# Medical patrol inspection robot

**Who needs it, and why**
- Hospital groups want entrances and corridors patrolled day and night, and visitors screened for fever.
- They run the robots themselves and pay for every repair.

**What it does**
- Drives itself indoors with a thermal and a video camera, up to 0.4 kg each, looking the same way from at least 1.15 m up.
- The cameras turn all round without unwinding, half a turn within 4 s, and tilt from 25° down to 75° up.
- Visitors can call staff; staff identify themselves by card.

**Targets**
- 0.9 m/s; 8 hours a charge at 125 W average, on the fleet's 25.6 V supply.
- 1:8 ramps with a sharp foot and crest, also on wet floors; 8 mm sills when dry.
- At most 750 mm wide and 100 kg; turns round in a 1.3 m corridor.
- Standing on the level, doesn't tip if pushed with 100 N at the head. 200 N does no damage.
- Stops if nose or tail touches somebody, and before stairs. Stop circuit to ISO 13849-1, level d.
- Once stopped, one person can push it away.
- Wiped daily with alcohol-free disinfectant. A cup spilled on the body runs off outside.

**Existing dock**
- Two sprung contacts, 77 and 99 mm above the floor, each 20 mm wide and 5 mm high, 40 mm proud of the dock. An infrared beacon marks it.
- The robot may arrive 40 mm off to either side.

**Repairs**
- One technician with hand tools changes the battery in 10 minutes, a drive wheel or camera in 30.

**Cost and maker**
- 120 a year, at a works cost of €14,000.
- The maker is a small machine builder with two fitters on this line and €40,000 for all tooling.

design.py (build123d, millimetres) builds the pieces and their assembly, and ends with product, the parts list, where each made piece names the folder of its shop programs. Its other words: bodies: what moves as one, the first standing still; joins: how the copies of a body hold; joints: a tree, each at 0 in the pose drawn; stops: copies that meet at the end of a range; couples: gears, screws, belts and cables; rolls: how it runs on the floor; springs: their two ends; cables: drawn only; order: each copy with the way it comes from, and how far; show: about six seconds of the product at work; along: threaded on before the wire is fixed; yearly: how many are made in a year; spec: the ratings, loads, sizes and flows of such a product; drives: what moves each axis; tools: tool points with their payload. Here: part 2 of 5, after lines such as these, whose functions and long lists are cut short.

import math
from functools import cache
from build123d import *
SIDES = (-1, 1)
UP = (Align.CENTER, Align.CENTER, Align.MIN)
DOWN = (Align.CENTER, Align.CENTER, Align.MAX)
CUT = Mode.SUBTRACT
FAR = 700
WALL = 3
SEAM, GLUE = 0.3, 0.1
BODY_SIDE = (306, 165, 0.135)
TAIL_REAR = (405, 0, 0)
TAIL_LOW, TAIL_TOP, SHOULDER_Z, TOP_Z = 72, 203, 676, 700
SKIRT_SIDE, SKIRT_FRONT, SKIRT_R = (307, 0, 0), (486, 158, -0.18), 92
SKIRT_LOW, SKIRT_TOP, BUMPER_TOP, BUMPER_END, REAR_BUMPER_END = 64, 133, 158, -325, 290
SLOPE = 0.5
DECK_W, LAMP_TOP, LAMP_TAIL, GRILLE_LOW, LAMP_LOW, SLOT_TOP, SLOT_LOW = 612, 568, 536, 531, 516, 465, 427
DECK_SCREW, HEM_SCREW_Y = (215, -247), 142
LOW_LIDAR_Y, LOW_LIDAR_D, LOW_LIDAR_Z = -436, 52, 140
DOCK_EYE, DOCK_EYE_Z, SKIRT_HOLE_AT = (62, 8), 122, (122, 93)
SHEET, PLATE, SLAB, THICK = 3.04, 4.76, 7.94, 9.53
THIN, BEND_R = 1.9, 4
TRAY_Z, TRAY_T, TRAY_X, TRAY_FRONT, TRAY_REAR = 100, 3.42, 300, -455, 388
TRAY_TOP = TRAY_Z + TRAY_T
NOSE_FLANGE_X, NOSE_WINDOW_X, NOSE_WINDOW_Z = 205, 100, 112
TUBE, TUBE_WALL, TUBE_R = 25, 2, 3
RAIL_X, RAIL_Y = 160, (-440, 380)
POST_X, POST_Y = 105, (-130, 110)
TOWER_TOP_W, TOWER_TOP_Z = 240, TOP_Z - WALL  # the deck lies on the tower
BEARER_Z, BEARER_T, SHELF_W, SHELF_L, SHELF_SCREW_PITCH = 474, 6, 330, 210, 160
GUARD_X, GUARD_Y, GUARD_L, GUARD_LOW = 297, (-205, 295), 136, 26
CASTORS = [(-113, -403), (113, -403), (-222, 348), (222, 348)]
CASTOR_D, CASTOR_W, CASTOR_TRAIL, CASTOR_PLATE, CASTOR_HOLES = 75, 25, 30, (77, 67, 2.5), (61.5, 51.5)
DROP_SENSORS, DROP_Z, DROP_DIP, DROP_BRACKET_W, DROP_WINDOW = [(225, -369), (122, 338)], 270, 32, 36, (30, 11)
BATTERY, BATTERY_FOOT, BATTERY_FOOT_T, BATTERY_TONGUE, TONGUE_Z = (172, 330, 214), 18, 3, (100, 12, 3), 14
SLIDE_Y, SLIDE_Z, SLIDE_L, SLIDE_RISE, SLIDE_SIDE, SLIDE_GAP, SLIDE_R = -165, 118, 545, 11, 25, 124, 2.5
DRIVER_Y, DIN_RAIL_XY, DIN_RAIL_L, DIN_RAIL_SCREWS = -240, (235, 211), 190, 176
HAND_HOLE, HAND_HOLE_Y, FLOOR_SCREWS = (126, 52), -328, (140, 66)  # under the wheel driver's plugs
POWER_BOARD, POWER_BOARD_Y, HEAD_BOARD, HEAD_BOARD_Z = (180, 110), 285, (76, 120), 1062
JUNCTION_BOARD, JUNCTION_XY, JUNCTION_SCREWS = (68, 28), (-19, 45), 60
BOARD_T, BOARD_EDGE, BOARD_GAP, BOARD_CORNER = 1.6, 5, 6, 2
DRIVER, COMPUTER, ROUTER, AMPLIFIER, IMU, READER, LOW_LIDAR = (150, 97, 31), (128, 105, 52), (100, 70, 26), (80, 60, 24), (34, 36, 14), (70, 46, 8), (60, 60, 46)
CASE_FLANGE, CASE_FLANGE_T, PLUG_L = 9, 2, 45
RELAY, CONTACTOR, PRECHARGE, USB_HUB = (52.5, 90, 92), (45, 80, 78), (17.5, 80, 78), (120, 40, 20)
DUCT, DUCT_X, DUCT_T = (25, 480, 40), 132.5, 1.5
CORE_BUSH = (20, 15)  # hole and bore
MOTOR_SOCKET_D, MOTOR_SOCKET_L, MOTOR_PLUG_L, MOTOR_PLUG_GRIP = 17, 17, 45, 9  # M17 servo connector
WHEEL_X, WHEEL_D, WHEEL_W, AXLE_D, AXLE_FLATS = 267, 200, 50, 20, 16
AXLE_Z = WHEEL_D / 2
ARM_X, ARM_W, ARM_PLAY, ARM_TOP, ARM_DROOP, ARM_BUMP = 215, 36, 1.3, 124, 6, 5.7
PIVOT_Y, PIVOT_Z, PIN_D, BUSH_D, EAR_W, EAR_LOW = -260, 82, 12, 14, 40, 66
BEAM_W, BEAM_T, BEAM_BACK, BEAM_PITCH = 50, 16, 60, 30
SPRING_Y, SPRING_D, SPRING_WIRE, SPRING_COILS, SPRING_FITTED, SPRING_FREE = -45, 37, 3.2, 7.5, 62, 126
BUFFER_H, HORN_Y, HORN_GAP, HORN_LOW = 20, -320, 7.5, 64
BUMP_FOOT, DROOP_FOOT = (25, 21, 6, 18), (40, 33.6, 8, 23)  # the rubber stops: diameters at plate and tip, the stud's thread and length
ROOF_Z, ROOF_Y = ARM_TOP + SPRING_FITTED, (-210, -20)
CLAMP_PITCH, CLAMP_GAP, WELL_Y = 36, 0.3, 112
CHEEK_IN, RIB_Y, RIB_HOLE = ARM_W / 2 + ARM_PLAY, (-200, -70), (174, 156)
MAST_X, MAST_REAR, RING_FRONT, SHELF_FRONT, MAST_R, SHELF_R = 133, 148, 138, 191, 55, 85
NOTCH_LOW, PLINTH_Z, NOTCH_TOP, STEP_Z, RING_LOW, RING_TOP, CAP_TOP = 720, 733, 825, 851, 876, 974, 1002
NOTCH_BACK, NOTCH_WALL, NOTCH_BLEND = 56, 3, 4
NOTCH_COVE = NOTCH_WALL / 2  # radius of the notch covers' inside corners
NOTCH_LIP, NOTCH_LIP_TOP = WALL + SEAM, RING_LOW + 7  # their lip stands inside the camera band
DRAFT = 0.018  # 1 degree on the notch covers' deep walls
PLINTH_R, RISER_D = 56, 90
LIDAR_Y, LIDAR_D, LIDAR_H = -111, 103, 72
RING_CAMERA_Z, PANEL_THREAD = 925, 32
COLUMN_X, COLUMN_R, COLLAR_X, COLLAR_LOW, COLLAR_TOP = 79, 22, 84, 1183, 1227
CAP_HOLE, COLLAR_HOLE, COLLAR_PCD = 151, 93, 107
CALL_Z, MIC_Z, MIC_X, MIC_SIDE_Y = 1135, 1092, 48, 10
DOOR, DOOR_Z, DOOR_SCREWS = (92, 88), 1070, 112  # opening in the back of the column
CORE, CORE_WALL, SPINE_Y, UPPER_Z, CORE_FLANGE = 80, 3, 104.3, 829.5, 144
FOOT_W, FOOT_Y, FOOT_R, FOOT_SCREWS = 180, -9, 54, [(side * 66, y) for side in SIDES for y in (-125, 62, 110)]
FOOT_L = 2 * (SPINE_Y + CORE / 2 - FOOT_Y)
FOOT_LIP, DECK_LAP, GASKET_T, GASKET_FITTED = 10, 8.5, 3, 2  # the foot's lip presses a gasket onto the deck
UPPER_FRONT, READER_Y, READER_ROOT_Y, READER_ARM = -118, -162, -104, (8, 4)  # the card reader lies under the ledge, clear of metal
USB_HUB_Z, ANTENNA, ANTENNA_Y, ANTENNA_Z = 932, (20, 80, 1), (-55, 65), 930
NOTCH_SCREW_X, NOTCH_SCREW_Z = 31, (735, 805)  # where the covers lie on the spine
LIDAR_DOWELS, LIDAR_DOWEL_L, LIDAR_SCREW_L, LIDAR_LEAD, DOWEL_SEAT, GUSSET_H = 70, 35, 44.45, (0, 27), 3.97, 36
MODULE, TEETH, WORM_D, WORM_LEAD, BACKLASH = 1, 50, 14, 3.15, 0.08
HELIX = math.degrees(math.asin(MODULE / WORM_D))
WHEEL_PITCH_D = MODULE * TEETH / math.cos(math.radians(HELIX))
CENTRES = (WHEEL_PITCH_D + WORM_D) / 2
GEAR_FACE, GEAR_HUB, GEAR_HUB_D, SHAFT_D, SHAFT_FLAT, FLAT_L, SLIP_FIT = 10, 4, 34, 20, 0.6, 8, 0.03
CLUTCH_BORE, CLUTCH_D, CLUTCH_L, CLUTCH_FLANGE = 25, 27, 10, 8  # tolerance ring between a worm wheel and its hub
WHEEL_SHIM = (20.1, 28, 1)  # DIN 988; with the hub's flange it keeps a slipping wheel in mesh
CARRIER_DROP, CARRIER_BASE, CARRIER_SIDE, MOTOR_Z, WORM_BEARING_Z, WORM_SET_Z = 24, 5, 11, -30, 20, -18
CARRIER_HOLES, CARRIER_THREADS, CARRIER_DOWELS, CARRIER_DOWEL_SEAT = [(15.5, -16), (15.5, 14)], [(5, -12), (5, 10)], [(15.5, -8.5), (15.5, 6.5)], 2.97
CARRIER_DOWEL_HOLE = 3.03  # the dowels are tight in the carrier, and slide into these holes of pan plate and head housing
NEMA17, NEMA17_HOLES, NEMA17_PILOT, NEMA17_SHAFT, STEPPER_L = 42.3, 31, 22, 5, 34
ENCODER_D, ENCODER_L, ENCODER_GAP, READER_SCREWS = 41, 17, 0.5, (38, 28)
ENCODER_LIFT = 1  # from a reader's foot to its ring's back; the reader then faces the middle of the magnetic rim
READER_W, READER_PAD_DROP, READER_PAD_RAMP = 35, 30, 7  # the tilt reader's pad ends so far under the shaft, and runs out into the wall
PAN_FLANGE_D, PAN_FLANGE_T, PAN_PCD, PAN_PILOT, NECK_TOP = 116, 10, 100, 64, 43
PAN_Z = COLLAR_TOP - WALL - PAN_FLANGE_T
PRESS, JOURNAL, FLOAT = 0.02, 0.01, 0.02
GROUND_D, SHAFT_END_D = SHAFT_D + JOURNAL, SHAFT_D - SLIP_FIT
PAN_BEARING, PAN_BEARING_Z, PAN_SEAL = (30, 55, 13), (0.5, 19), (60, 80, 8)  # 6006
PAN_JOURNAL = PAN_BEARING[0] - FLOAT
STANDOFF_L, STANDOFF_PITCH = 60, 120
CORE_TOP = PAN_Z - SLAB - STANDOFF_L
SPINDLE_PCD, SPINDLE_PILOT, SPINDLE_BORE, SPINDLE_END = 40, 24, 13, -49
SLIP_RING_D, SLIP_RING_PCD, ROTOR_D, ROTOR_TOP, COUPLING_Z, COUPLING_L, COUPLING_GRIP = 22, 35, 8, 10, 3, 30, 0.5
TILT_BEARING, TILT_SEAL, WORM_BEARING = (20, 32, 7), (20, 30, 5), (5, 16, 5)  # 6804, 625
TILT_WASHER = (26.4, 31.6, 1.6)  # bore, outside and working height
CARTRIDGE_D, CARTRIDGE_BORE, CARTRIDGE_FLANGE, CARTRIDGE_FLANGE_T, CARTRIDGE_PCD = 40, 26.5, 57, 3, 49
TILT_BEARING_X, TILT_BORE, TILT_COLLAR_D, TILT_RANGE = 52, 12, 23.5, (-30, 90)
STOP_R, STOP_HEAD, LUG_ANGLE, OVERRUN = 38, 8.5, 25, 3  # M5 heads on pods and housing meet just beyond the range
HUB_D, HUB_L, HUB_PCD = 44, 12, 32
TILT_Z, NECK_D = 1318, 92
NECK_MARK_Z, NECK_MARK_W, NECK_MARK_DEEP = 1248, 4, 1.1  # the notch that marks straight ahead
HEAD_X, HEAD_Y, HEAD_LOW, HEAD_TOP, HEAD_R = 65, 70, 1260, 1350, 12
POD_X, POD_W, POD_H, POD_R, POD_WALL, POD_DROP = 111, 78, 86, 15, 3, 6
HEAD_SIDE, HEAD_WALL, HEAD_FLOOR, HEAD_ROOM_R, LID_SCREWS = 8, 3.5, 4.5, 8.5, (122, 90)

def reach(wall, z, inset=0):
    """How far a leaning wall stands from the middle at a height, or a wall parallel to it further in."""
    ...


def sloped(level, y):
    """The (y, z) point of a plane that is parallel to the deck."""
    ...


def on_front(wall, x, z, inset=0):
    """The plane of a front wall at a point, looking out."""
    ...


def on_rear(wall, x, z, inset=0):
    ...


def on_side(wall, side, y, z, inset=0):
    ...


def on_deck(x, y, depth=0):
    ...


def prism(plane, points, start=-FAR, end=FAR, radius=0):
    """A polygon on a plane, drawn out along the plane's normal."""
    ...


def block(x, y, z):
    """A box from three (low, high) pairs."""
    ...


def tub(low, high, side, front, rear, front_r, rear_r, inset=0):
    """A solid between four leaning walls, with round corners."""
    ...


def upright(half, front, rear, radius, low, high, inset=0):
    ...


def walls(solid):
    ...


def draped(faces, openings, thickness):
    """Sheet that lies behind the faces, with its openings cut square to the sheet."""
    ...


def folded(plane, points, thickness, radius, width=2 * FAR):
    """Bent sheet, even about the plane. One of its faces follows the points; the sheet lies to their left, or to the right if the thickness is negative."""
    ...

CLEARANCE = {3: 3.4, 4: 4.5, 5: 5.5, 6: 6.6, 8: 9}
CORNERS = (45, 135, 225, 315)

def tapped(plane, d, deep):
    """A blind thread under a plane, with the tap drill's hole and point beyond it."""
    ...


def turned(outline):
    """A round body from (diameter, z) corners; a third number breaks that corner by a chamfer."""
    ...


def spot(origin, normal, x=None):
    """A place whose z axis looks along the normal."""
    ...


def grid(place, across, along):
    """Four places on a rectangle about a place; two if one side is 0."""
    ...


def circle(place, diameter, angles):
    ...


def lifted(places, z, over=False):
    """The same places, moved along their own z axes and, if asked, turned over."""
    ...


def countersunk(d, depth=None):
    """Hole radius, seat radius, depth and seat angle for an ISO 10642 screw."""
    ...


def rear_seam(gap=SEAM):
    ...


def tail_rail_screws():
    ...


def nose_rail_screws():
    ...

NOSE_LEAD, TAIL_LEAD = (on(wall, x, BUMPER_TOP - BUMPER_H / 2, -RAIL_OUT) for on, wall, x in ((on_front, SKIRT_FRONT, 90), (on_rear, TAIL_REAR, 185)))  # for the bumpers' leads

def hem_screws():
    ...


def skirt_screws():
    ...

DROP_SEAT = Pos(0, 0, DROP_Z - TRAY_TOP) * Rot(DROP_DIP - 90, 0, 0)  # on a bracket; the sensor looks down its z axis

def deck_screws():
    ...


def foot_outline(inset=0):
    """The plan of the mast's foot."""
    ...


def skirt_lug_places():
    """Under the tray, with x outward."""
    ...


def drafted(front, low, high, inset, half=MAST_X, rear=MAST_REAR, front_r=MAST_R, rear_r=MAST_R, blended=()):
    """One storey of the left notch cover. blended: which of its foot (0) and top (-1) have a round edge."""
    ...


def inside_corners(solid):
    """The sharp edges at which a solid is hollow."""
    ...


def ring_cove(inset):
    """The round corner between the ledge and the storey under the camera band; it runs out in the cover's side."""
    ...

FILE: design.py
@cache
def notch_body(inset=0):
    """The left notch cover as a solid, drawn on past its open ends. With an inset: the room inside."""
    with BuildPart() as body:
        add(drafted(SHELF_FRONT, TOP_Z - 10, NOTCH_LOW, inset, front_r=SHELF_R, blended=[-1]))
        add(drafted(PLINTH_R - LIDAR_Y, TOP_Z, PLINTH_Z, inset, PLINTH_R, NOTCH_BACK + 20, PLINTH_R - 2, 8, blended=[-1]))
        add(drafted(-NOTCH_BACK, TOP_Z, STEP_Z - 5, inset, front_r=6))
        add(drafted(SHELF_FRONT, NOTCH_TOP, STEP_Z, inset, front_r=SHELF_R, blended=[0, -1]))
        fillet(inside_corners(body.solid()).filter_by(lambda e: e.center().Y < SPINE_Y - CORE / 2), NOTCH_COVE + inset)
        add(drafted(RING_FRONT, NOTCH_TOP + 5, RING_LOW, inset))
        add(ring_cove(inset))
        add(drafted(RING_FRONT, STEP_Z, RING_LOW + 16, inset + NOTCH_LIP))
    return body.part


def notch_window():
    """What is left open: the foot, whose rim is level with the deck all round; the top; and the hole for the lidar's riser."""
    return [*[block((-5, FAR), (-FAR, FAR), ends) for ends in ((0, TOP_Z), (NOTCH_LIP_TOP, 2 * FAR))], Solid.make_cylinder(RISER_D / 2 + 1, 10, Plane((0, LIDAR_Y, PLINTH_Z - 6)))]


def notch_screws(side):
    return [Plane((side * NOTCH_SCREW_X, MAST_REAR - DRAFT * NOTCH_SCREW_X, z), (1, 0, 0), (0, 1, 0)) for z in NOTCH_SCREW_Z]


@cache
def notch_shell():
    """The left cover as it leaves the mould."""
    with BuildPart() as shell:
        add(notch_body())
        add([notch_body(NOTCH_WALL), *notch_window()], mode=CUT)
        split(bisect_by=Plane.YZ.offset(SEAM / 2), keep=Keep.TOP)
    return shell.part


def make_left_notch_cover():
    with BuildPart() as cover:
        add(notch_shell())
        with Locations(*notch_screws(1)):
            Cylinder(1.9, 10, mode=CUT)
    return cover.part


def make_right_notch_cover():
    with BuildPart() as cover:
        add(mirror(make_left_notch_cover(), Plane.YZ, mode=Mode.PRIVATE))
    return cover.part


def ring_camera_planes():
    middle = (MAST_REAR - RING_FRONT) / 2
    return [on_front((RING_FRONT, 0, 0), 0, RING_CAMERA_Z), *[on_side((MAST_X, 0, 0), side, middle, RING_CAMERA_Z) for side in SIDES], on_rear((MAST_REAR, 0, 0), 0, RING_CAMERA_Z)]


def antenna_places():
    """Inside the camera band, looking in; one ahead of a side camera and one behind."""
    return lifted([on_side((MAST_X, 0, 0), side, y, ANTENNA_Z, WALL) for side, y in zip(SIDES, ANTENNA_Y)], 0, over=True)


def make_camera_band():
    seam = block((55, 55 + SEAM), (0, FAR), (0, 2 * FAR))
    with BuildPart() as band:
        add(draped(walls(upright(MAST_X, RING_FRONT, MAST_REAR, MAST_R, RING_LOW, RING_TOP - GLUE)), [seam], WALL))
        with Locations(*ring_camera_planes()):
            Hole(PANEL_THREAD / 2 + 0.2, WALL + 1)
    return band.part


def cap_body(inset=0):
    with BuildPart() as cap:
        add(tub(RING_TOP - 10, CAP_TOP - inset, (MAST_X, RING_TOP, 0.06), (RING_FRONT, RING_TOP, 0.06), (MAST_REAR, RING_TOP, 0.06), MAST_R, MAST_R, inset))
        chamfer(cap.faces().sort_by(Axis.Z)[-1].edges(), 15 - 0.55 * inset)
    return cap.part


def make_ring_cap():
    outer, inner = cap_body(), cap_body(WALL)
    with BuildPart() as cap:
        add(outer)
        add(inner, mode=CUT)
        split(bisect_by=Plane.XY.offset(RING_TOP), keep=Keep.TOP)
        with BuildSketch(Plane.XY.offset(CAP_TOP)):
            RectangleRounded(CAP_HOLE, CAP_HOLE, COLUMN_R - WALL)
        extrude(amount=-WALL, mode=CUT)
    return cap.part


def mic_planes(inset=0):
    wall = (COLUMN_X, 0, 0)
    return [place(side) for side in SIDES for place in (lambda s: on_front(wall, s * MIC_X, MIC_Z, inset), lambda s: on_side(wall, s, MIC_SIDE_Y, MIC_Z, inset))]


def call_plane():
    return on_front((COLUMN_X, 0, 0), 0, CALL_Z)


DOOR_AT = on_rear((COLUMN_X, 0, 0), 0, DOOR_Z).location


def make_column_cover():
    with BuildPart() as column:
        add(draped(walls(upright(COLUMN_X, COLUMN_X, COLUMN_X, COLUMN_R, CAP_TOP, COLLAR_TOP - WALL)), [rear_seam()], WALL))
        with Locations(call_plane()):
            Hole(PANEL_THREAD / 2 + 0.2, WALL + 1)
        with Locations(*mic_planes()):
            Hole(1.75, WALL + 1)
        with BuildSketch(Plane(DOOR_AT)):
            RectangleRounded(*DOOR, 8)
            with GridLocations(0, DOOR_SCREWS, 1, 2):
                Circle(2.25)
        extrude(amount=-WALL, mode=CUT)
    return column.part


def make_column_door():
    """Behind it lie the head board's plugs."""
    with BuildPart() as door:
        with BuildSketch():
            RectangleRounded(DOOR[0] + 16, DOOR_SCREWS + 18, 10)
            with GridLocations(0, DOOR_SCREWS, 1, 2):
                Circle(2.25, mode=CUT)
        extrude(amount=WALL)
    return door.part


def collar_body(inset=0):
    wall = (COLLAR_X, COLLAR_TOP, 0.055)
    with BuildPart() as collar:
        add(tub(COLLAR_LOW - 10, COLLAR_TOP - inset, wall, wall, wall, COLUMN_R + 5, COLUMN_R + 5, inset))
        fillet(collar.faces().sort_by(Axis.Z)[-1].edges(), 4.5 - inset)
    return collar.part


def make_collar():
    outer, inner = collar_body(), collar_body(WALL)
    with BuildPart() as collar:
        add(outer)
        add(inner, mode=CUT)
        split(bisect_by=Plane.XY.offset(COLLAR_LOW), keep=Keep.TOP)
        with Locations((0, 0, COLLAR_TOP)):
            Hole(COLLAR_HOLE / 2)
            with PolarLocations(COLLAR_PCD / 2, 4):
                Hole(1.7)
    return collar.part


def case_screws(place, size):
    """Where the four M3 screws of a flanged unit stand."""
    return grid(place, size[0] + CASE_FLANGE, size[1] - 16)


def board_screws(place, size):
    return grid(place, size[0] - 2 * BOARD_EDGE, size[1] - 2 * BOARD_EDGE)


def power_board_screws(place):
    """The middle one takes the push on fuses and plugs."""
    return board_screws(place, POWER_BOARD) + [place]


ON_TRAY, SHELF_TOP, SHELF_Y = Pos(0, 0, TRAY_TOP), BEARER_Z + BEARER_T + PLATE, sum(POST_Y) / 2
DRIVER_AT, DIN_RAIL_AT, POWER_BOARD_AT = (ON_TRAY * Pos(x, y, 0) * Rot(0, 0, turn) for x, y, turn in ((0, DRIVER_Y, 180), (*DIN_RAIL_XY, 90), (0, POWER_BOARD_Y, 90)))
SLIDE_AT = Pos(0, SLIDE_Y, SLIDE_Z) * Rot(SLIDE_RISE, 0, 0)
BATTERY_AT = SLIDE_AT * Pos(0, BATTERY[1] / 2, 0)
# Router and amplifier hang under the shelf, so that all sockets look at the hatch and have room for their plugs.
COMPUTERS_AT, IMU_AT = [Pos(side * 78, -58, SHELF_TOP) for side in SIDES], Pos(0, 58, SHELF_TOP)
ROUTER_AT, AMPLIFIER_AT = (Pos(x, y, SHELF_TOP - PLATE) * Rot(0, 180, 0) for x, y in ((-33, 58), (43, -72)))
LOW_LIDAR_AT = Pos(0, LOW_LIDAR_Y, LOW_LIDAR_Z)
POSTS = [(side * POST_X, y) for side in SIDES for y in POST_Y]
RAIL_SCREWS = nose_rail_screws() + tail_rail_screws()


def duct_screws():
    return grid(ON_TRAY, 2 * DUCT_X, DUCT[1] - 40)


def floor_screws():
    return grid(Pos(0, HAND_HOLE_Y, TRAY_Z), *FLOOR_SCREWS)


def castor_places():
    """The wheels trail behind their swivels."""
    return [Pos(x, y, TRAY_Z) * Rot(0, 0, -90) for x, y in CASTORS]


def castor_bolts():
    return [bolt for place in castor_places() for bolt in grid(place, *CASTOR_HOLES)]


def battery_bolts(place=BATTERY_AT):
    return grid(place * Pos(0, (BATTERY[1] + BATTERY_FOOT) / 2, 0), BATTERY[0] - 60, 0)


def shelf_screws():
    return grid(Pos(0, SHELF_Y, SHELF_TOP), 2 * POST_X, SHELF_SCREW_PITCH)


@cache
def make_tray():
    """The floor of the robot. Its flanges back the skirt, the shell and both bumper rails; the one at the nose has a window for the charging block."""
    high, low = BUMPER_TOP - 4, TAIL_LOW + 2
    slot, step, bay = ARM_X - ARM_W / 2 - ARM_PLAY, BUMPER_END + 8, RAIL_X + TUBE / 2 + 3  # the loop of a motor's lead hangs in the bay
    ear, pivot = [PIVOT_Y + way * (EAR_W / 2 + 0.1) for way in SIDES], [ARM_X + way * (CHEEK_IN + PLATE + 0.1) for way in SIDES]  # the cheeks' ears hang in these notches
    half = [(0, TRAY_FRONT), (252, TRAY_FRONT), (TRAY_X - 10, -405), (TRAY_X - 10, step), (TRAY_X, step), (TRAY_X, -WELL_Y), (2 * ARM_X - slot, -WELL_Y),
            (2 * ARM_X - slot, ear[1]), (pivot[1], ear[1]), (pivot[1], ear[0]), (pivot[0], ear[0]), (pivot[0], ear[1]), (slot, ear[1]),
            (slot, -22), (bay, -22), (bay, WELL_Y), (TRAY_X, WELL_Y), (TRAY_X, TRAY_REAR - 25), (TRAY_X - 25, TRAY_REAR), (0, TRAY_REAR)]
    nose = [(TRAY_FRONT + 1, TRAY_Z), (-reach(SKIRT_FRONT, TRAY_Z, WALL), TRAY_Z), (-reach(SKIRT_FRONT, high, WALL), high)]
    flank = [(TRAY_X - 11, TRAY_Z), (SKIRT_SIDE[0] - WALL, TRAY_Z), (SKIRT_SIDE[0] - WALL, high)]
    hem = [(TRAY_X - 1, TRAY_TOP), (reach(BODY_SIDE, TRAY_TOP, WALL), TRAY_TOP), (reach(BODY_SIDE, low, WALL), low)]
    with BuildPart() as tray:
        with BuildSketch(Plane.XY.offset(TRAY_Z)):
            Polygon(*half, align=None)
        extrude(amount=TRAY_T)
        add(folded(Plane.YZ.offset((NOSE_FLANGE_X + NOSE_WINDOW_X) / 2), nose, -TRAY_T, BEND_R, NOSE_FLANGE_X - NOSE_WINDOW_X))
        add(folded(Plane.XZ.offset(30 - BUMPER_END), flank, TRAY_T, BEND_R, 50))
        add(folded(Plane.XZ.offset(-HEM_SCREW_Y), hem, -TRAY_T, BEND_R, 36))
        mirror(about=Plane.YZ)
        with BuildSketch(on_front(SKIRT_FRONT, 0, high, WALL)):
            Rectangle(2 * NOSE_WINDOW_X, high - NOSE_WINDOW_Z, align=(Align.CENTER, Align.MAX))
            with Locations((0, NOSE_WINDOW_Z - high)):
                RectangleRounded(DOCK_EYE[0] + 16, 2 * (DOCK_EYE_Z + DOCK_EYE[1] - NOSE_WINDOW_Z), 3, mode=CUT)
        extrude(amount=-TRAY_T)
        add(folded(Plane.YZ, [(TRAY_REAR - 1, TRAY_Z), (TAIL_REAR[0] - WALL, TRAY_Z), (TAIL_REAR[0] - WALL, high)], TRAY_T, BEND_R, 470))
        with BuildSketch(Plane.XY.offset(TRAY_Z)):
            with Locations(*[(0, SLIDE_Y + 55 + k * 105) for k in range(3)]):  # under the battery
                RectangleRounded(120, 75, 15)
            with Locations(*POSTS):  # the posts' vents
                Circle(4)
            with Locations((0, HAND_HOLE_Y)):
                RectangleRounded(*HAND_HOLE, 15)
        extrude(amount=TRAY_T, mode=CUT)
        for places, d in ((castor_bolts(), 8.2), (grid(ON_TRAY * Pos(0, HORN_Y, 0), 2 * ARM_X, 0), CLEARANCE[DROOP_FOOT[2]]), ([NOSE_LEAD, TAIL_LEAD], 6.6), (RAIL_SCREWS + hem_screws(), 7),
                          (grid(DIN_RAIL_AT, DIN_RAIL_SCREWS, 0) + skirt_screws() + skirt_lug_places(), 6)):
            with Locations(*places):
                Cylinder(d / 2, 26, mode=CUT)
        with Locations(*case_screws(DRIVER_AT, DRIVER), *power_board_screws(POWER_BOARD_AT), *duct_screws(), *floor_screws()):
            Hole(1.5, TRAY_T)  # M3
    return tray.part


def make_floor_cover():
    """Behind it lie the plugs of the wheel driver and the low lidar."""
    with BuildPart() as cover:
        with BuildSketch():
            RectangleRounded(FLOOR_SCREWS[0] + 10, FLOOR_SCREWS[1] + 10, 5)
            with GridLocations(*FLOOR_SCREWS, 2, 2):
                Circle(1.7, mode=CUT)
        extrude(amount=-THIN)
    return cover.part


def make_battery_slide():
    """It rises from between the posts to the sill of the hatch. Its lip stops the battery and holds its tongue down; the power board is reached between its runners."""
    half, (width, _, thick), bridge = POST_X - TUBE / 2, BATTERY_TONGUE, BATTERY[1] + BATTERY_FOOT / 2
    with BuildPart() as slide:
        add(folded(Plane.XZ.offset(-(SLIDE_L + 8) / 2), [(-half, SLIDE_SIDE), (-half, -THIN), (half, -THIN), (half, SLIDE_SIDE)], THIN, SLIDE_R, SLIDE_L - 8))
        chamfer(slide.edges().filter_by(Axis.X).group_by(Axis.Z)[-1].group_by(Axis.Y)[-1], 18)
        add(folded(Plane.YZ, [(0, 2 * TONGUE_Z), (0, 0), (12, 0)], -THIN, SLIDE_R, width + 40))
        with BuildSketch():
            with Locations((0, BATTERY[1] / 2)):
                RectangleRounded(SLIDE_GAP, BATTERY[1] - 60, 15)
            with Locations((0, SLIDE_L)):
                RectangleRounded(SLIDE_GAP, 2 * (SLIDE_L - bridge - 17), 6)
            with Locations(*battery_bolts(SLIDE_AT.inverse() * BATTERY_AT)):
                Circle(3.5)
        extrude(amount=-THIN, mode=CUT)
        with BuildSketch(Plane.XZ):
            with Locations((0, TONGUE_Z)):
                RectangleRounded(width + 12, thick + 1, 1)
        extrude(amount=THIN, mode=CUT)
    return slide.part


def make_drop_bracket():
    """Its head leans forward, square to the sensor's beam."""
    knee, top = ((DROP_SEAT * Pos(0, y, 0)).position for y in (24, -18))
    with BuildPart() as bracket:
        add(folded(Plane.YZ, [(knee.Y, 0), (knee.Y, knee.Z), (top.Y, top.Z)], -SHEET, BEND_R, DROP_BRACKET_W))
        with Locations(DROP_SEAT):
            Cylinder(9.25, 3 * SHEET, mode=CUT)
    return bracket.part


def square_tube(size, wall, radius, length):
    with BuildPart() as tube:
        with BuildSketch():
            RectangleRounded(size, size, radius)
            RectangleRounded(size - 2 * wall, size - 2 * wall, radius - wall, mode=CUT)
        extrude(amount=length)
    return tube.part


def make_base_rail():
    return square_tube(TUBE, TUBE_WALL, TUBE_R, RAIL_Y[1] - RAIL_Y[0])


def make_post():
    return square_tube(TUBE, TUBE_WALL, TUBE_R, TOWER_TOP_Z - SLAB - TRAY_TOP)


def make_top_plate():
    with BuildPart() as plate:
        with BuildSketch():
            with Locations((0, FOOT_Y)):
                RectangleRounded(TOWER_TOP_W, FOOT_L, 12)
            with Locations((0, LIDAR_Y + 65)):  # for the lidar's screw and lead
                RectangleRounded(100, 170, 15, mode=CUT)
            with Locations((0, SPINE_Y - 12)):  # for the mast harness
                RectangleRounded(60, 44, 15, mode=CUT)
            with Locations(*FOOT_SCREWS):
                Circle(3, mode=CUT)  # M6
        extrude(amount=SLAB)
    return plate.part


def make_bearer():
    with BuildPart() as bearer:
        Box(TUBE - 2 * TUBE_R, POST_Y[1] - POST_Y[0] - TUBE, BEARER_T, align=UP)
        with GridLocations(0, SHELF_SCREW_PITCH, 1, 2):
            Hole(2.5)  # M5
    return bearer.part


def make_shelf():
    units = [(place, COMPUTER) for place in COMPUTERS_AT] + [(ROUTER_AT, ROUTER), (AMPLIFIER_AT, AMPLIFIER), (IMU_AT, IMU)]
    with BuildPart() as shelf:
        with BuildSketch(Plane.XY.offset(SHELF_TOP)):
            with Locations((0, SHELF_Y)):
                RectangleRounded(SHELF_W, SHELF_L, 10)
        extrude(amount=-PLATE)
        with Locations(*[screw for place, size in units for screw in case_screws(place, size)]):
            Hole(1.5)  # M3
        with Locations(*shelf_screws()):
            CounterSinkHole(*countersunk(5))
    return shelf.part


def make_outrigger():
    """It reaches forward from the front posts and carries the deck."""
    drop, post = WALL * math.hypot(1, SLOPE), POST_Y[0] - TUBE / 2
    knee, (x, y) = sloped(DECK_W - drop, post), DECK_SCREW
    plan = [(-x - 14, y - 14), (x + 14, y - 14), (x + 14, y + 12), (POST_X + 10, y + 50), (POST_X + 10, 0), (POST_X - 10, 0), (POST_X - 10, y + 50), (POST_X - 40, y + 14)]
    with BuildPart() as outrigger:
        add(folded(Plane.YZ, [sloped(DECK_W - drop, y - 12), (post - SHEET, knee[1] - SLOPE * SHEET), (post - SHEET, knee[1] + 30)], -SHEET, BEND_R))
        with BuildSketch(on_deck(0, y)):
            stretch = math.hypot(1, SLOPE)
            Polygon(*[(u, (v - y) * stretch) for u, v in plan + [(-u, v) for u, v in plan[:1:-1]]], align=None)
        extrude(amount=60, both=True, mode=Mode.INTERSECT)
        with Locations(*deck_screws()):
            Hole(3.5, 10)
    return outrigger.part


def make_guard():
    """A skid under the side, which meets the floor if the robot is tipped."""
    high, end = TRAY_Z - GUARD_LOW, GUARD_L / 2
    with BuildPart() as guard:
        with BuildSketch() as outline:
            Polygon((-end, high), (-end, 0), (10 - end, 0), (12 - end, 7), (end - 12, 7), (end - 10, 0), (end, 0), (end, high), align=None)
            fillet(outline.vertices().group_by(Axis.Y)[0], 3)
            with Locations((0, high - 19)):
                RectangleRounded(GUARD_L - 56, 20, 6, mode=CUT)
        extrude(amount=PLATE)
    return guard.part


def make_lidar_bracket():
    """Its legs also prop the middle of the tray's nose flange."""
    half, high = LOW_LIDAR[0] / 2 + 16, LOW_LIDAR_Z - TRAY_TOP
    head, foot = ((-reach(SKIRT_FRONT, z, WALL + TRAY_T) - LOW_LIDAR_Y, z - LOW_LIDAR_Z) for z in (LOW_LIDAR_Z - SHEET - BEND_R, NOSE_WINDOW_Z + 2))
    toe = TRAY_FRONT - LOW_LIDAR_Y
    with BuildPart() as bracket:
        add(folded(Plane.XZ.offset(12), [(-half, -high), (-half, 0), (half, 0), (half, -high)], -SHEET, BEND_R, 96))
        add(prism(Plane.YZ, [(head[0], FAR), head, foot, (toe, -high), (toe, -FAR), (-FAR, -FAR), (-FAR, FAR)]), mode=CUT)
        with Locations(*case_screws(Location(), LOW_LIDAR)):
            Hole(1.5, SHEET)  # M3
    return bracket.part


# ================================================================ Suspension
def side_view(x):
    """A place on a plane across the axle: local x runs rearward and local y upward."""
    return Plane.YZ.offset(x).location


def make_cheek():
    """Its ear hangs through the tray. The two of a bracket are welded on a jig pin, which keeps their holes in line."""
    front, rear = PIVOT_Y - EAR_W / 2, PIVOT_Y + EAR_W / 2
    with BuildPart() as cheek:
        with BuildSketch() as outline:
            Polygon((front, EAR_LOW), (rear, EAR_LOW), (rear, TRAY_TOP), (-WELL_Y - 4, TRAY_TOP), (ROOF_Y[1], ROOF_Z - 24), (ROOF_Y[1], ROOF_Z), (ROOF_Y[0], ROOF_Z), (front, TRAY_TOP + 12), align=None)
            fillet(outline.vertices().group_by(Axis.Y)[0], 12)
            with Locations((PIVOT_Y, PIVOT_Z)):
                Circle(PIN_D / 2 + 0.1, mode=CUT)
            with Locations((sum(RIB_Y) / 2 - 10, (TRAY_TOP + ROOF_Z) / 2)):
                SlotOverall(90, 44, mode=CUT)
        extrude(amount=PLATE)
    return cheek.part


def make_spring_roof():
    with BuildPart() as roof:
        with BuildSketch():
            with Locations((0, sum(ROOF_Y) / 2)):
                Rectangle(ARM_W + 2 * ARM_PLAY + PLATE, ROOF_Y[1] - ROOF_Y[0])
            with Locations((0, SPRING_Y)):
                Circle(3.3, mode=CUT)
        extrude(amount=PLATE)
    return roof.part


def make_rib():
    """It ties a suspension bracket to the base rail, so that the wheel's load doesn't bend the tray. The rear one holds the motor's socket."""
    cheek, rail, top = ARM_X - CHEEK_IN - PLATE, RAIL_X + TUBE / 2, TRAY_TOP + TUBE
    start = rail - TUBE + TUBE_R
    with BuildPart() as rib:
        with BuildSketch():
            Polygon((start, top), (rail, top), (rail, TRAY_TOP), (cheek, TRAY_TOP), (cheek, ROOF_Z), (cheek - 20, ROOF_Z), (start, ROOF_Z - 20), align=None)
            with Locations(RIB_HOLE):
                Circle(MOTOR_SOCKET_D / 2 + 0.1, mode=CUT)
        extrude(amount=SHEET)
    return rib.part


HORN_TOP, ARM_LOW, AXLE_SLOT = TRAY_Z - BUFFER_H - HORN_GAP, AXLE_Z - AXLE_D / 2 + CLAMP_GAP, AXLE_FLATS + 0.1
ARM_BELLY = [(PIVOT_Y + 15, HORN_LOW), (SPRING_Y - 25, ARM_LOW)]  # the sloping underside, on which the cross beam lies
ARM_RISE = math.degrees(math.atan2(ARM_LOW - HORN_LOW, ARM_BELLY[1][0] - ARM_BELLY[0][0]))
BEAM_AT = Pos(0, *ARM_BELLY[0]) * Rot(ARM_RISE, 0, 0) * Pos(0, BEAM_BACK, 0)


@cache
def make_swing_arm():
    """The horn ahead of the pivot meets a buffer under the tray when the wheel hangs; the axle's flats lie in the slot."""
    tail, tip, boss = CLAMP_PITCH / 2 + 10, HORN_Y - DROOP_FOOT[0] / 2, PIVOT_Z + 15
    with BuildPart() as arm:
        with BuildSketch() as outline:
            Polygon((tip, HORN_TOP), (tip, HORN_LOW), *ARM_BELLY, (tail, ARM_LOW), (tail, ARM_TOP), (SPRING_Y - 35, ARM_TOP),
                    (PIVOT_Y - 8, boss), (PIVOT_Y - 25, HORN_TOP), align=None)
            fillet(outline.vertices().filter_by(lambda v: tip + 1 < v.X < tail - 1), 10)
            with Locations((0, AXLE_Z - AXLE_D / 2)):
                RectangleRounded(AXLE_SLOT, 2 * AXLE_D, 1.5, mode=CUT)
            with Locations((-120, 100.5)):
                SlotOverall(64, 16, rotation=ARM_RISE, mode=CUT)
        extrude(amount=ARM_W)
        with Locations((PIVOT_Y, PIVOT_Z, 0)):
            add(turned([(0, 0), (BUSH_D + 1, 0), (BUSH_D, 0.5), (BUSH_D, ARM_W - 0.5), (BUSH_D + 1, ARM_W), (0, ARM_W)]), mode=CUT)
        add(tapped(spot((SPRING_Y, ARM_TOP, ARM_W / 2), (0, 1, 0)), 6, 20), mode=CUT)
        add([tapped(spot((side * CLAMP_PITCH / 2, ARM_LOW, ARM_W / 2), (0, -1, 0)), 8, 19) for side in SIDES], mode=CUT)
        add([tapped(side_view(-ARM_W / 2).inverse() * place, 8, 17) for place in lifted(grid(BEAM_AT, 0, BEAM_PITCH), 0, over=True)], mode=CUT)
    return arm.part

def make_cross_beam():
    """It twists by about 70 N for each millimetre between the wheels. Its screws are tightened with both pivot pins in."""
    with BuildPart() as beam:
        Box(2 * ARM_X + ARM_W, BEAM_W, BEAM_T, align=DOWN)
        with GridLocations(2 * ARM_X, BEAM_PITCH, 2, 2):
            Hole(CLEARANCE[8] / 2)
    return beam.part


def make_axle_cap():
    """Its two screws are tightened to 4 N m."""
    with BuildPart() as cap:
        with BuildSketch():
            RectangleRounded(ARM_W - 2, CLAMP_PITCH + 26, 5)
            with GridLocations(0, CLAMP_PITCH, 1, 2):
                Circle(4.5, mode=CUT)
        extrude(amount=SLAB)
    return cap.part


PIN_GRIP, PIN_CLIP = ARM_W + 2 * ARM_PLAY + 2 * PLATE + 0.8, (9, 1.15)  # groove for a DIN 6799 clip of 9


def make_pivot_pin():
    d, root, groove = PIN_D - 0.04, PIN_CLIP[0], -PIN_GRIP - PIN_CLIP[1]
    return turned([(0, 2.5), (18, 2.5, 0.5), (18, 0), (d, 0), (d, -PIN_GRIP), (root, -PIN_GRIP), (root, groove), (d, groove), (d, groove - 4, 1), (0, groove - 4)])


def make_spring():
    with BuildPart() as spring:
        Cylinder(SPRING_D / 2, SPRING_FITTED, align=UP)
        Hole(SPRING_D / 2 - SPRING_WIRE)
    return spring.part


# ================================================================ Mast
FOOT_TOP, UPPER_TOP, RISER_TOP = TOWER_TOP_Z + THICK, UPPER_Z + SLAB, PLINTH_Z + SEAM
READER_AT = Pos(0, READER_Y, UPPER_TOP - CASE_FLANGE_T)
READER_ARMS_AT = grid(Pos(0, READER_ROOT_Y, UPPER_TOP), READER[0] + CASE_FLANGE, 0)
HEAD_BOARD_AT = spot((0, CORE / 2, HEAD_BOARD_Z), (0, 1, 0), (-1, 0, 0))
USB_HUB_AT, CORE_LEAD = spot((0, -CORE / 2, USB_HUB_Z), (0, -1, 0), (0, 0, 1)), spot((CORE / 2, 0, HEAD_BOARD_Z), (1, 0, 0))


def make_foot_plate():
    """It stands on the tower, through the deck. Its large opening lies inside the spine."""
    with BuildPart() as plate:
        with BuildSketch():
            add(foot_outline())
            with Locations((0, SPINE_Y - 10)):
                RectangleRounded(60, 44, 15, mode=CUT)
            with Locations(*FOOT_SCREWS):
                Circle(3.3, mode=CUT)
            with Locations((0, LIDAR_Y)):
                add(riser_holes(4.2), mode=CUT)
        extrude(amount=THICK)
        with BuildSketch():  # the rebate for deck and gasket
            add(foot_outline())
            add(foot_outline(FOOT_LIP), mode=CUT)
        extrude(amount=WALL + GASKET_FITTED, mode=CUT)
    return plate.part


def make_deck_gasket():
    """Closed-cell EPDM, in one ring."""
    with BuildPart() as gasket:
        with BuildSketch():
            add(foot_outline(0.5))
            add(foot_outline(DECK_LAP - 0.5), mode=CUT)
        extrude(amount=GASKET_T)
    return gasket.part


def riser_holes(dowel):
    """For the lidar's 1/4-20 screw, its two dowels and its lead."""
    with BuildSketch() as holes:
        Circle(3.3)
        with GridLocations(LIDAR_DOWELS, 0, 2, 1):
            Circle(dowel / 2)
        with Locations(LIDAR_LEAD):
            Circle(6)
    return holes.sketch


def make_riser():
    high = RISER_TOP - FOOT_TOP
    with BuildPart() as riser:
        add(turned([(0, 0), (RISER_D, 0, 0.5), (RISER_D, high, 0.5), (0, high)]))
        extrude(riser_holes(DOWEL_SEAT), amount=high, mode=CUT)
    return riser.part


def make_spine():
    with BuildPart() as spine:
        add(square_tube(CORE, CORE_WALL, CORE_WALL + 1, UPPER_Z - FOOT_TOP))
        with Locations(*[Pos(0, -SPINE_Y, -FOOT_TOP) * plane.location for side in SIDES for plane in notch_screws(side)]):
            Hole(1.5, 10)  # M3
    return spine.part


def make_upper_plate():
    with BuildPart() as plate:
        with BuildSketch() as outline:
            Polygon((-56, UPPER_FRONT), (56, UPPER_FRONT), (56, SPINE_Y + CORE / 2), (-56, SPINE_Y + CORE / 2), align=None)
            fillet(outline.vertices(), 20)
            with Locations((0, SPINE_Y - 8)):
                RectangleRounded(60, 44, 15, mode=CUT)
            with Locations((0, -80)):
                RectangleRounded(60, 44, 15, mode=CUT)
            Circle(25, mode=CUT)
        extrude(amount=SLAB)
        with Locations(*lifted(READER_ARMS_AT, -UPPER_Z)):
            Hole(1.5)  # M3
    return plate.part


def make_reader_arm():
    """Two of them hold the card reader by its flanges, ahead of the upper plate, so that no metal lies under its coil."""
    (width, thick), ahead = READER_ARM, READER_Y - READER_ROOT_Y
    holes = grid(Pos(0, ahead, 0), 0, READER[1] - 16)
    front, rear = holes[0].position.Y - 5, 10
    with BuildPart() as arm:
        with BuildSketch():
            with Locations((0, (front + rear) / 2)):
                RectangleRounded(width, rear - front, 2)
            Circle(1.7, mode=CUT)
        extrude(amount=thick)
        with Locations(*holes):
            Hole(1.5)  # M3
    return arm.part


def make_gusset():
    """It carries the column's bending moment across to the spine."""
    front, rear = 10 - CORE / 2, SPINE_Y + CORE / 2 - 10
    with BuildPart() as gusset:
        with BuildSketch():
            Polygon((front, 0), (rear, 0), (rear, 8), (SPINE_Y - CORE / 2, GUSSET_H), (front, GUSSET_H), align=None)
        extrude(amount=PLATE)
    return gusset.part


def make_core():
    local = Pos(0, 0, -UPPER_TOP)
    with BuildPart() as core:
        add(square_tube(CORE, CORE_WALL, CORE_WALL + 1, CORE_TOP - SLAB - UPPER_TOP))
        with Locations(*board_screws(local * HEAD_BOARD_AT, HEAD_BOARD), *case_screws(local * USB_HUB_AT, USB_HUB)):
            Hole(1.5, CORE_WALL)  # M3
        with Locations(local * CORE_LEAD):  # for the slip ring's leads
            Hole(CORE_BUSH[0] / 2, CORE_WALL)
    return core.part


def column_plate(hole):
    """The outline that passes through the column cover, with notches for the call button, the door's nuts, and the microphones and their leads."""
    with BuildSketch() as outline:
        RectangleRounded(CORE_FLANGE, CORE_FLANGE, COLUMN_R)
        with Locations((0, -CORE_FLANGE / 2), (0, CORE_FLANGE / 2)):
            RectangleRounded(48, 26, 5, mode=CUT)
        with Locations(*[(plane.origin.X, plane.origin.Y) for plane in mic_planes(COLUMN_X - CORE_FLANGE / 2)]):
            Circle(7, mode=CUT)
        Circle(hole / 2, mode=CUT)
    return outline.sketch


def make_core_flange():
    with BuildPart() as flange:
        extrude(column_plate(SLIP_RING_D + 0.4), amount=SLAB)
        with GridLocations(STANDOFF_PITCH, STANDOFF_PITCH, 2, 2):
            Hole(3)  # M6
        with PolarLocations(SLIP_RING_PCD / 2, 3):
            Hole(1.5)  # M3
    return flange.part


# ================================================================ Worm drive, the same for pan and tilt
# In a drive's own frame the worm lies along z with the motor below it, the wheel stands at -x and the foot at -y.
TILT_UP, HEAD_INSIDE, HEAD_H = TILT_Z - HEAD_LOW, HEAD_X - HEAD_SIDE, HEAD_TOP - SHEET - HEAD_LOW
PAN_DRIVE = spot((-CENTRES, 0, PAN_Z - SLAB - CARRIER_DROP), (0, -1, 0), (-1, 0, 0))
TILT_DRIVE = spot((HEAD_INSIDE - CARRIER_DROP, 0, TILT_Z - CENTRES), (0, 1, 0), (0, 0, -1))
DRIVES = [PAN_DRIVE, TILT_DRIVE]
SPINDLE_STEP = ENCODER_L + WHEEL_SHIM[2] + GEAR_FACE / 2 - SLAB - CARRIER_DROP
# An encoder's frame: z along the shaft, away from the face that carries the reader, which stands at +x.
PAN_ENCODER = spot((0, 0, PAN_Z - SLAB), (0, 0, -1), (1, 0, 0))
READER_PAD = HEAD_INSIDE - TILT_BEARING_X - ENCODER_LIFT
TILT_ENCODER = spot((READER_PAD - HEAD_INSIDE, 0, TILT_Z), (1, 0, 0), (0, 0, -1))


def carrier_foot(drive, points):
    """Places under the carrier's foot, looking at the worm."""
    return [drive * spot((x, -CARRIER_DROP, z), (0, 1, 0)) for x, z in points]


def reader_screws(encoder):
    return grid(encoder * Pos(READER_SCREWS[0], 0, 0), 0, READER_SCREWS[1])


def gear_place(drive):
    return drive * spot((-CENTRES, 0, 0), (0, 1, 0), (1, 0, 0))


WORM_SEAT = WORM_BEARING[1] + SLIP_FIT  # the bearing is set with retaining compound


@cache
def make_worm_carrier():
    half, leg, end = NEMA17 / 2, MOTOR_Z + 5, WORM_BEARING_Z + WORM_BEARING[2]
    with BuildPart() as carrier:
        with BuildSketch(Plane.XZ.offset(CARRIER_DROP)) as foot:
            Polygon((-half, MOTOR_Z), (half, MOTOR_Z), (half, end), (-CARRIER_SIDE, end), (-CARRIER_SIDE, leg), (-half, leg), align=None)
            fillet(foot.vertices().sort_by_distance((-CARRIER_SIDE, leg))[0], 5)
        extrude(amount=-CARRIER_BASE)
        add(block((-half, half), (-CARRIER_DROP, half), (MOTOR_Z, leg)))
        add(block((-CARRIER_SIDE, CARRIER_SIDE), (-CARRIER_DROP, CARRIER_SIDE), (WORM_BEARING_Z - 2, end)))
        add(turned([(0, 0), (13, 0), (13, WORM_BEARING_Z), (WORM_SEAT, WORM_BEARING_Z), (WORM_SEAT, end - 0.3), (WORM_SEAT + 0.6, end), (0, end)]), mode=CUT)
        with Locations((0, 0, leg)):  # NEMA 17 face
            Hole(NEMA17_PILOT / 2 + 0.05, 5)
            with GridLocations(NEMA17_HOLES, NEMA17_HOLES, 2, 2):
                Hole(1.7, 5)
        for points, d in ((CARRIER_HOLES, 4.5), (CARRIER_THREADS, 4), (CARRIER_DOWELS, CARRIER_DOWEL_SEAT)):
            with Locations(*carrier_foot(Location(), points)):
                Cylinder(d / 2, CARRIER_BASE, align=UP, mode=CUT)
    return carrier.part


WORM_L, WORM_HUB_D, WORM_TIP, WORM_END, WORM_CLIP, WORM_BORE_END = 18, 11, 0.7, WORM_BEARING_Z + WORM_BEARING[2], (4, 0.75), -4


def worm_blank():
    """The hub takes the motor's shaft; a DIN 6799 clip of 4 holds the journal in its bearing."""
    top, start, journal = WORM_D + 2 * MODULE, MOTOR_Z + 5.5, WORM_BEARING[0]
    bore, root, clip = NEMA17_SHAFT + SLIP_FIT, WORM_CLIP[0], WORM_END + WORM_CLIP[1]
    return turned([(bore, start, 0.3), (WORM_HUB_D, start, 0.3), (WORM_HUB_D, -WORM_L / 2), (top, -WORM_L / 2, 1), (top, WORM_L / 2, 1), (8, WORM_L / 2, 0.8), (8, WORM_BEARING_Z), (journal, WORM_BEARING_Z),
                   (journal, WORM_END), (root, WORM_END), (root, clip), (journal, clip), (journal, WORM_END + 2.5, 0.4), (0, WORM_END + 2.5), (0, WORM_BORE_END + 0.3 * bore), (bore, WORM_BORE_END)])


@cache
def make_worm():
    """One start, right-handed; at a lead angle of 4 degrees it locks itself. Its flanks are polished after hardening."""
    root, top = WORM_D / 2 - 1.25 * MODULE, WORM_D / 2 + MODULE + 0.3
    mouth = WORM_TIP / 2 + (top - root) * math.tan(math.radians(20))
    with BuildPart() as groove:
        with BuildLine() as turn:
            Helix(WORM_LEAD, WORM_LEAD, root)
        with BuildSketch(Plane.XZ):
            Polygon((root, -WORM_TIP / 2), (top, -mouth), (top, mouth), (root, WORM_TIP / 2), align=None)
        sweep(path=turn.line, is_frenet=True)
    with BuildPart() as worm:
        add(worm_blank())
        for k in range(-4, 4):
            add(groove.part.moved(Pos(0, 0, k * WORM_LEAD)), mode=CUT)
        with Locations(spot((0, 0, WORM_SET_Z), (0, 1, 0))):
            Cylinder(1.5, WORM_HUB_D, align=UP, mode=CUT)  # M3
    return worm.part


def gear_outline():
    """Involute teeth, with a gap on +x."""
    pitch = WHEEL_PITCH_D / 2
    pressure = math.atan(math.tan(math.radians(20)) / math.cos(math.radians(HELIX)))
    involute = lambda angle: math.tan(angle) - angle
    radii = (pitch - 1.25 * MODULE, pitch, pitch + MODULE)
    gaps = [math.pi / (2 * TEETH) + BACKLASH / (2 * pitch) + involute(math.acos(pitch * math.cos(pressure) / r)) - involute(pressure) for r in radii]
    flank = lambda k, way: [(r * math.cos(2 * math.pi * k / TEETH + way * gap), r * math.sin(2 * math.pi * k / TEETH + way * gap)) for r, gap in zip(radii, gaps)]
    with BuildLine() as outline:
        for k in range(TEETH):
            rising, falling = flank(k, 1), flank(k + 1, -1)
            ThreePointArc(*rising)
            Line(rising[2], falling[2])
            ThreePointArc(*falling[::-1])
            Line(falling[0], flank(k + 1, 1)[0])
    return Face(outline.wire())


GEAR_END = GEAR_FACE / 2 + GEAR_HUB
WHEEL_HUB_SET = spot((0, 0, GEAR_END + CLUTCH_FLANGE / 2), (-1, 0, 0))  # on the side away from the worm


def gear_blank():
    low, high = -GEAR_FACE / 2, GEAR_FACE / 2
    rim, bore, seat = WHEEL_PITCH_D + 2 * MODULE, CLUTCH_BORE + SLIP_FIT, GEAR_END - CLUTCH_L
    return turned([(bore, low, 0.3), (rim, low), (rim, high), (GEAR_HUB_D, high), (GEAR_HUB_D, GEAR_END, 0.5), (CLUTCH_D, GEAR_END, 0.3), (CLUTCH_D, seat), (bore, seat)])


@cache
def make_worm_wheel():
    """It is lapped with its worm until the marks span half the face, washed, and packed with PTFE gear grease. The teeth are hobbed without a throat"""
    twist = math.degrees(2 * GEAR_FACE * math.tan(math.radians(HELIX)) / WHEEL_PITCH_D)
    start = gear_outline().moved(Pos(0, 0, -GEAR_FACE / 2) * Rot(0, 0, -twist / 2))
    with BuildPart() as wheel:
        add(Solid.extrude_linear_with_rotation(start, (0, 0, -GEAR_FACE / 2), (0, 0, GEAR_FACE), twist))
        Cylinder(GEAR_HUB_D / 2 - 1, GEAR_FACE, mode=CUT)
        add(gear_blank() & Solid.make_cylinder(GEAR_HUB_D / 2 + 1, 2 * GEAR_END, Plane.XY.offset(-GEAR_END)))
    return wheel.part


def make_clutch_ring():
    """It holds 4 N m, just over the drive's peak, and slips under a hand or on a trapped finger."""
    return sleeve(CLUTCH_BORE - 2 * PRESS, CLUTCH_D + 2 * PRESS, CLUTCH_L)


def make_wheel_hub():
    """Wheel and ring are pressed onto it on the bench; it then slides onto the shaft, and its screw bears on a flat."""
    bore, low, top = SHAFT_D + SLIP_FIT, -GEAR_FACE / 2, GEAR_END + CLUTCH_FLANGE
    with BuildPart() as hub:
        add(turned([(bore, low, 0.3), (CLUTCH_BORE, low, 0.5), (CLUTCH_BORE, GEAR_END), (GEAR_HUB_D, GEAR_END), (GEAR_HUB_D, top, 0.5), (bore, top, 0.3)]))
        with Locations(WHEEL_HUB_SET):
            Cylinder(2, GEAR_HUB_D, align=UP, mode=CUT)  # M4
    return hub.part


def hub_flat(shaft, drive):
    """What is milled from a shaft for the screw of its wheel's hub, in the frame of the shaft."""
    seat = shaft.inverse() * gear_place(drive)
    return block((-SHAFT_D, SHAFT_FLAT - SHAFT_D / 2), (-SHAFT_D, SHAFT_D), (GEAR_END, GEAR_END + FLAT_L)).moved(seat)


# ================================================================ Pan unit; z = 0 is the top of the pan plate
ON_PAN = Pos(0, 0, PAN_Z)


def pan_bolts():
    return circle(Pos(0, 0, -SLAB) * Rot(180, 0, 0), PAN_PCD, CORNERS)


def make_pan_plate(pilot=PAN_PILOT):
    """The seat of the neck and the carrier's dowel holes are cut in one set-up: they fix the worm's centre distance."""
    local = ON_PAN.inverse()
    with BuildPart() as plate:
        extrude(column_plate(pilot), amount=-SLAB)
        with Locations(*carrier_foot(local * PAN_DRIVE, CARRIER_DOWELS)):
            Hole(CARRIER_DOWEL_HOLE / 2)
        with GridLocations(STANDOFF_PITCH, STANDOFF_PITCH, 2, 2):
            Hole(3.3)
        with Locations(*carrier_foot(local * PAN_DRIVE, CARRIER_HOLES)):
            Hole(2)  # M4
        with Locations(*pan_bolts()):
            CounterSinkHole(*countersunk(6))
        with Locations(*lifted(reader_screws(local * PAN_ENCODER), -SLAB, over=True)):
            CounterSinkHole(*countersunk(3))
    return plate.part


def make_pan_housing():
    """The neck of the head. Head foot: 4 M6 on a 100 circle."""
    seat, wide, pilot, relief = PAN_BEARING[1] - PRESS, PAN_BEARING[2], PAN_PILOT - SLIP_FIT, PAN_SEAL[0] + 6
    low, high, floor = PAN_BEARING_Z[0] + wide, PAN_BEARING_Z[1], NECK_TOP - PAN_SEAL[2]
    with BuildPart() as housing:
        add(turned([(seat, -3, 0.5), (pilot, -3, 0.5), (pilot, 0), (PAN_FLANGE_D, 0, 0.5), (PAN_FLANGE_D, PAN_FLANGE_T, 0.5), (NECK_D, PAN_FLANGE_T), (NECK_D, NECK_TOP, 1),
                    (PAN_SEAL[1], NECK_TOP, 0.8), (PAN_SEAL[1], floor), (relief, floor), (relief, high + wide), (seat, high + wide, 0.5), (seat, high), (50, high), (50, low), (seat, low)]))
        with Locations(*pan_bolts()):
            Cylinder(3, 2 * (SLAB + PAN_FLANGE_T), mode=CUT)  # M6
        with PolarLocations(COLLAR_PCD / 2, 4):
            Hole(1.5)  # M3
        with Locations((0, -NECK_D / 2, NECK_MARK_Z - PAN_Z)):
            Box(NECK_D, 2 * NECK_MARK_DEEP, NECK_MARK_W, mode=CUT)
    return housing.part


SPINDLE_TOP, CLIP_Z, CLIP_GROOVE = HEAD_LOW - PAN_Z, PAN_BEARING_Z[0] - 2.6, (28.6, 1.6)
SPINDLE_SHOULDER = PAN_BEARING_Z[1] + PAN_BEARING[2]
SPINDLE_FLANGE_Z = SPINDLE_SHOULDER + 1  # the seal's track runs on 2.7 below its lip
SPINDLE_DOWEL = (-SPINDLE_PCD / 2, 0)


def spindle_screws(place):
    return circle(place, SPINDLE_PCD, (60, 120, 240, 300))


def make_spindle():
    """Hollow, for the slip ring's coupling and leads. It slides through both bearings by hand; the upper inner ring is set with retaining compound, and the lower one floats. The groove takes a DIN 471 clip of 30."""
    journal, shoulder, under, (root, wide) = PAN_JOURNAL, SPINDLE_SHOULDER, SPINDLE_FLANGE_Z, CLIP_GROOVE
    with BuildPart() as spindle:
        add(turned([(SPINDLE_BORE, SPINDLE_END, 0.5), (GROUND_D, SPINDLE_END, 0.8), (GROUND_D, SPINDLE_STEP), (journal, SPINDLE_STEP, 1), (journal, CLIP_Z), (root, CLIP_Z), (root, CLIP_Z + wide), (journal, CLIP_Z + wide),
                    (journal, shoulder), (35, shoulder), (35, under), (PAN_SEAL[0], under, 1.5), (PAN_SEAL[0], SPINDLE_TOP, 0.5), (SPINDLE_PILOT - 0.04, SPINDLE_TOP), (SPINDLE_PILOT - 0.04, SPINDLE_TOP + 3, 0.5),
                    (SPINDLE_BORE, SPINDLE_TOP + 3, 1)]))
        with Locations(*spindle_screws(Pos(0, 0, SPINDLE_TOP))):
            Hole(2, SPINDLE_TOP - under)  # M4
        with Locations((*SPINDLE_DOWEL, SPINDLE_TOP)):
            Hole(DOWEL_SEAT / 2, SPINDLE_TOP - under)  # for the dowel that clocks the head
        add(hub_flat(ON_PAN, PAN_DRIVE), mode=CUT)
    return spindle.part


# ================================================================ Head; z = 0 is the underside of its housing
ON_HEAD = Pos(0, 0, HEAD_LOW)
JUNCTION_AT = ON_HEAD * Pos(*JUNCTION_XY, HEAD_FLOOR)


def cartridge_place(side):
    """On the housing's side, looking out, with x upward."""
    return spot((side * HEAD_X, 0, TILT_UP), (side, 0, 0), (0, 0, 1))


def cartridge_screws(place):
    return circle(place, CARTRIDGE_PCD, (60, 180, 300))


def stop_place(x, z, way, angle):
    """On the circle of the tilt stops about an axis at z, so many degrees down from the rear; it looks along x."""
    return spot((x, STOP_R * math.cos(math.radians(angle)), z - STOP_R * math.sin(math.radians(angle))), (way, 0, 0))


def tilt_stops(side):
    beyond = OVERRUN + 2 * math.degrees(math.asin(STOP_HEAD / 2 / STOP_R))
    return [stop_place(side * HEAD_X, TILT_UP, side, LUG_ANGLE + end + way * beyond) for way, end in zip(SIDES, TILT_RANGE)]


@cache
def make_head_housing():
    local = ON_HEAD.inverse()
    with BuildPart() as housing:
        with BuildSketch():
            RectangleRounded(2 * HEAD_X, 2 * HEAD_Y, HEAD_R)
        extrude(amount=HEAD_H)
        chamfer(housing.faces().sort_by(Axis.Z)[0].edges(), 4)
        with BuildSketch(Plane.XY.offset(HEAD_FLOOR)):
            RectangleRounded(2 * HEAD_INSIDE, 2 * (HEAD_Y - HEAD_WALL), HEAD_ROOM_R)
        extrude(amount=HEAD_H, mode=CUT)
        with BuildSketch(Plane.XY.offset(HEAD_FLOOR)) as pad:  # for the encoder's reader
            toe = READER_W / 2 + READER_PAD_RAMP
            half = [(READER_PAD - HEAD_INSIDE, READER_W / 2), (-HEAD_INSIDE, toe), (-HEAD_INSIDE, READER_W), (-HEAD_INSIDE - READER_PAD, READER_W)]
            Polygon(*half, *[(x, -y) for x, y in reversed(half)], align=None)
            fillet([pad.vertices().sort_by_distance((-HEAD_INSIDE, side * toe))[0] for side in SIDES], HEAD_ROOM_R)
        extrude(amount=TILT_UP - READER_PAD_DROP - HEAD_FLOOR)
        add(turned([(0, 0), (SPINDLE_PILOT + 1, 0), (SPINDLE_PILOT, 0.5), (SPINDLE_PILOT, HEAD_FLOOR), (0, HEAD_FLOOR)]), mode=CUT)
        with Locations(*spindle_screws(Location())):
            Hole(2.25)
        with Locations(SPINDLE_DOWEL):
            Hole(2.05)
        for side in SIDES:
            with Locations(cartridge_place(side)):
                add(turned([(0, 0), (CARTRIDGE_D + 1, 0), (CARTRIDGE_D, -0.5), (CARTRIDGE_D, -HEAD_SIDE), (0, -HEAD_SIDE)]), mode=CUT)
            with Locations(*cartridge_screws(cartridge_place(side))):
                Hole(2, HEAD_SIDE)  # M4
            with Locations(*tilt_stops(side)):
                Hole(2.5, HEAD_SIDE)  # M5
        with Locations(*lifted(carrier_foot(local * TILT_DRIVE, CARRIER_THREADS), -HEAD_SIDE, over=True)):
            CounterSinkHole(*countersunk(4, HEAD_SIDE))
        with Locations(*carrier_foot(local * TILT_DRIVE, CARRIER_DOWELS)):
            Hole(CARRIER_DOWEL_HOLE / 2, HEAD_SIDE)
        with Locations(*grid(local * JUNCTION_AT, JUNCTION_SCREWS, 0)):
            Hole(1.5, HEAD_FLOOR)  # M3
        with Locations(*lifted(reader_screws(local * TILT_ENCODER), -HEAD_SIDE - READER_PAD, over=True)):
            CounterSinkHole(*countersunk(3, HEAD_SIDE + READER_PAD))
        add([tapped(place, 3, 8) for place in grid(Pos(0, 0, HEAD_H), *LID_SCREWS)], mode=CUT)
    return housing.part


def make_head_lid():
    with BuildPart() as lid:
        with BuildSketch():
            RectangleRounded(2 * HEAD_X, 2 * HEAD_Y, HEAD_R)
        extrude(amount=-SHEET)
        with GridLocations(*LID_SCREWS, 2, 2):
            CounterSinkHole(*countersunk(3))
    return lid.part


def make_cartridge():
    """It slides over one tilt bearing and holds its lip seal. Behind the right bearing lies a wave washer, behind the left one a shim."""
    deep, out, d, seat = TILT_BEARING_X - HEAD_X, CARTRIDGE_FLANGE_T, CARTRIDGE_D - 0.03, TILT_BEARING[1] + FLOAT
    floor, bore = deep + TILT_BEARING[2] + TILT_WASHER[2], CARTRIDGE_BORE
    with BuildPart() as cartridge:
        add(turned([(seat, deep, 0.4), (d, deep, 0.5), (d, 0), (CARTRIDGE_FLANGE, 0), (CARTRIDGE_FLANGE, out, 0.5), (TILT_SEAL[1], out, 0.5), (TILT_SEAL[1], out - TILT_SEAL[2]),
                    (bore, out - TILT_SEAL[2]), (bore, floor), (seat, floor)]))
        with Locations(*cartridge_screws(Pos(0, 0, out))):
            Hole(2.25, out)
    return cartridge.part


POD_Z, POD_INSIDE = TILT_Z - POD_DROP, POD_X - POD_W / 2 + POD_WALL
SHAFT_END, TILT_COLLAR_X = POD_INSIDE + HUB_L, HEAD_INSIDE - CARRIER_DROP + GEAR_FACE / 2 + WHEEL_SHIM[2]
JOURNAL_END = TILT_BEARING_X + TILT_BEARING[2]
HUB_FLAT_X, SHAFT_WINDOW, SHAFT_WINDOW_X = SHAFT_END - HUB_L / 2, (34, 10), -8
# In the shaft's own frame z runs to the robot's left, x upward and y forward.
TILT_SHAFT_AT = spot((0, 0, TILT_Z), (1, 0, 0), (0, 0, 1))
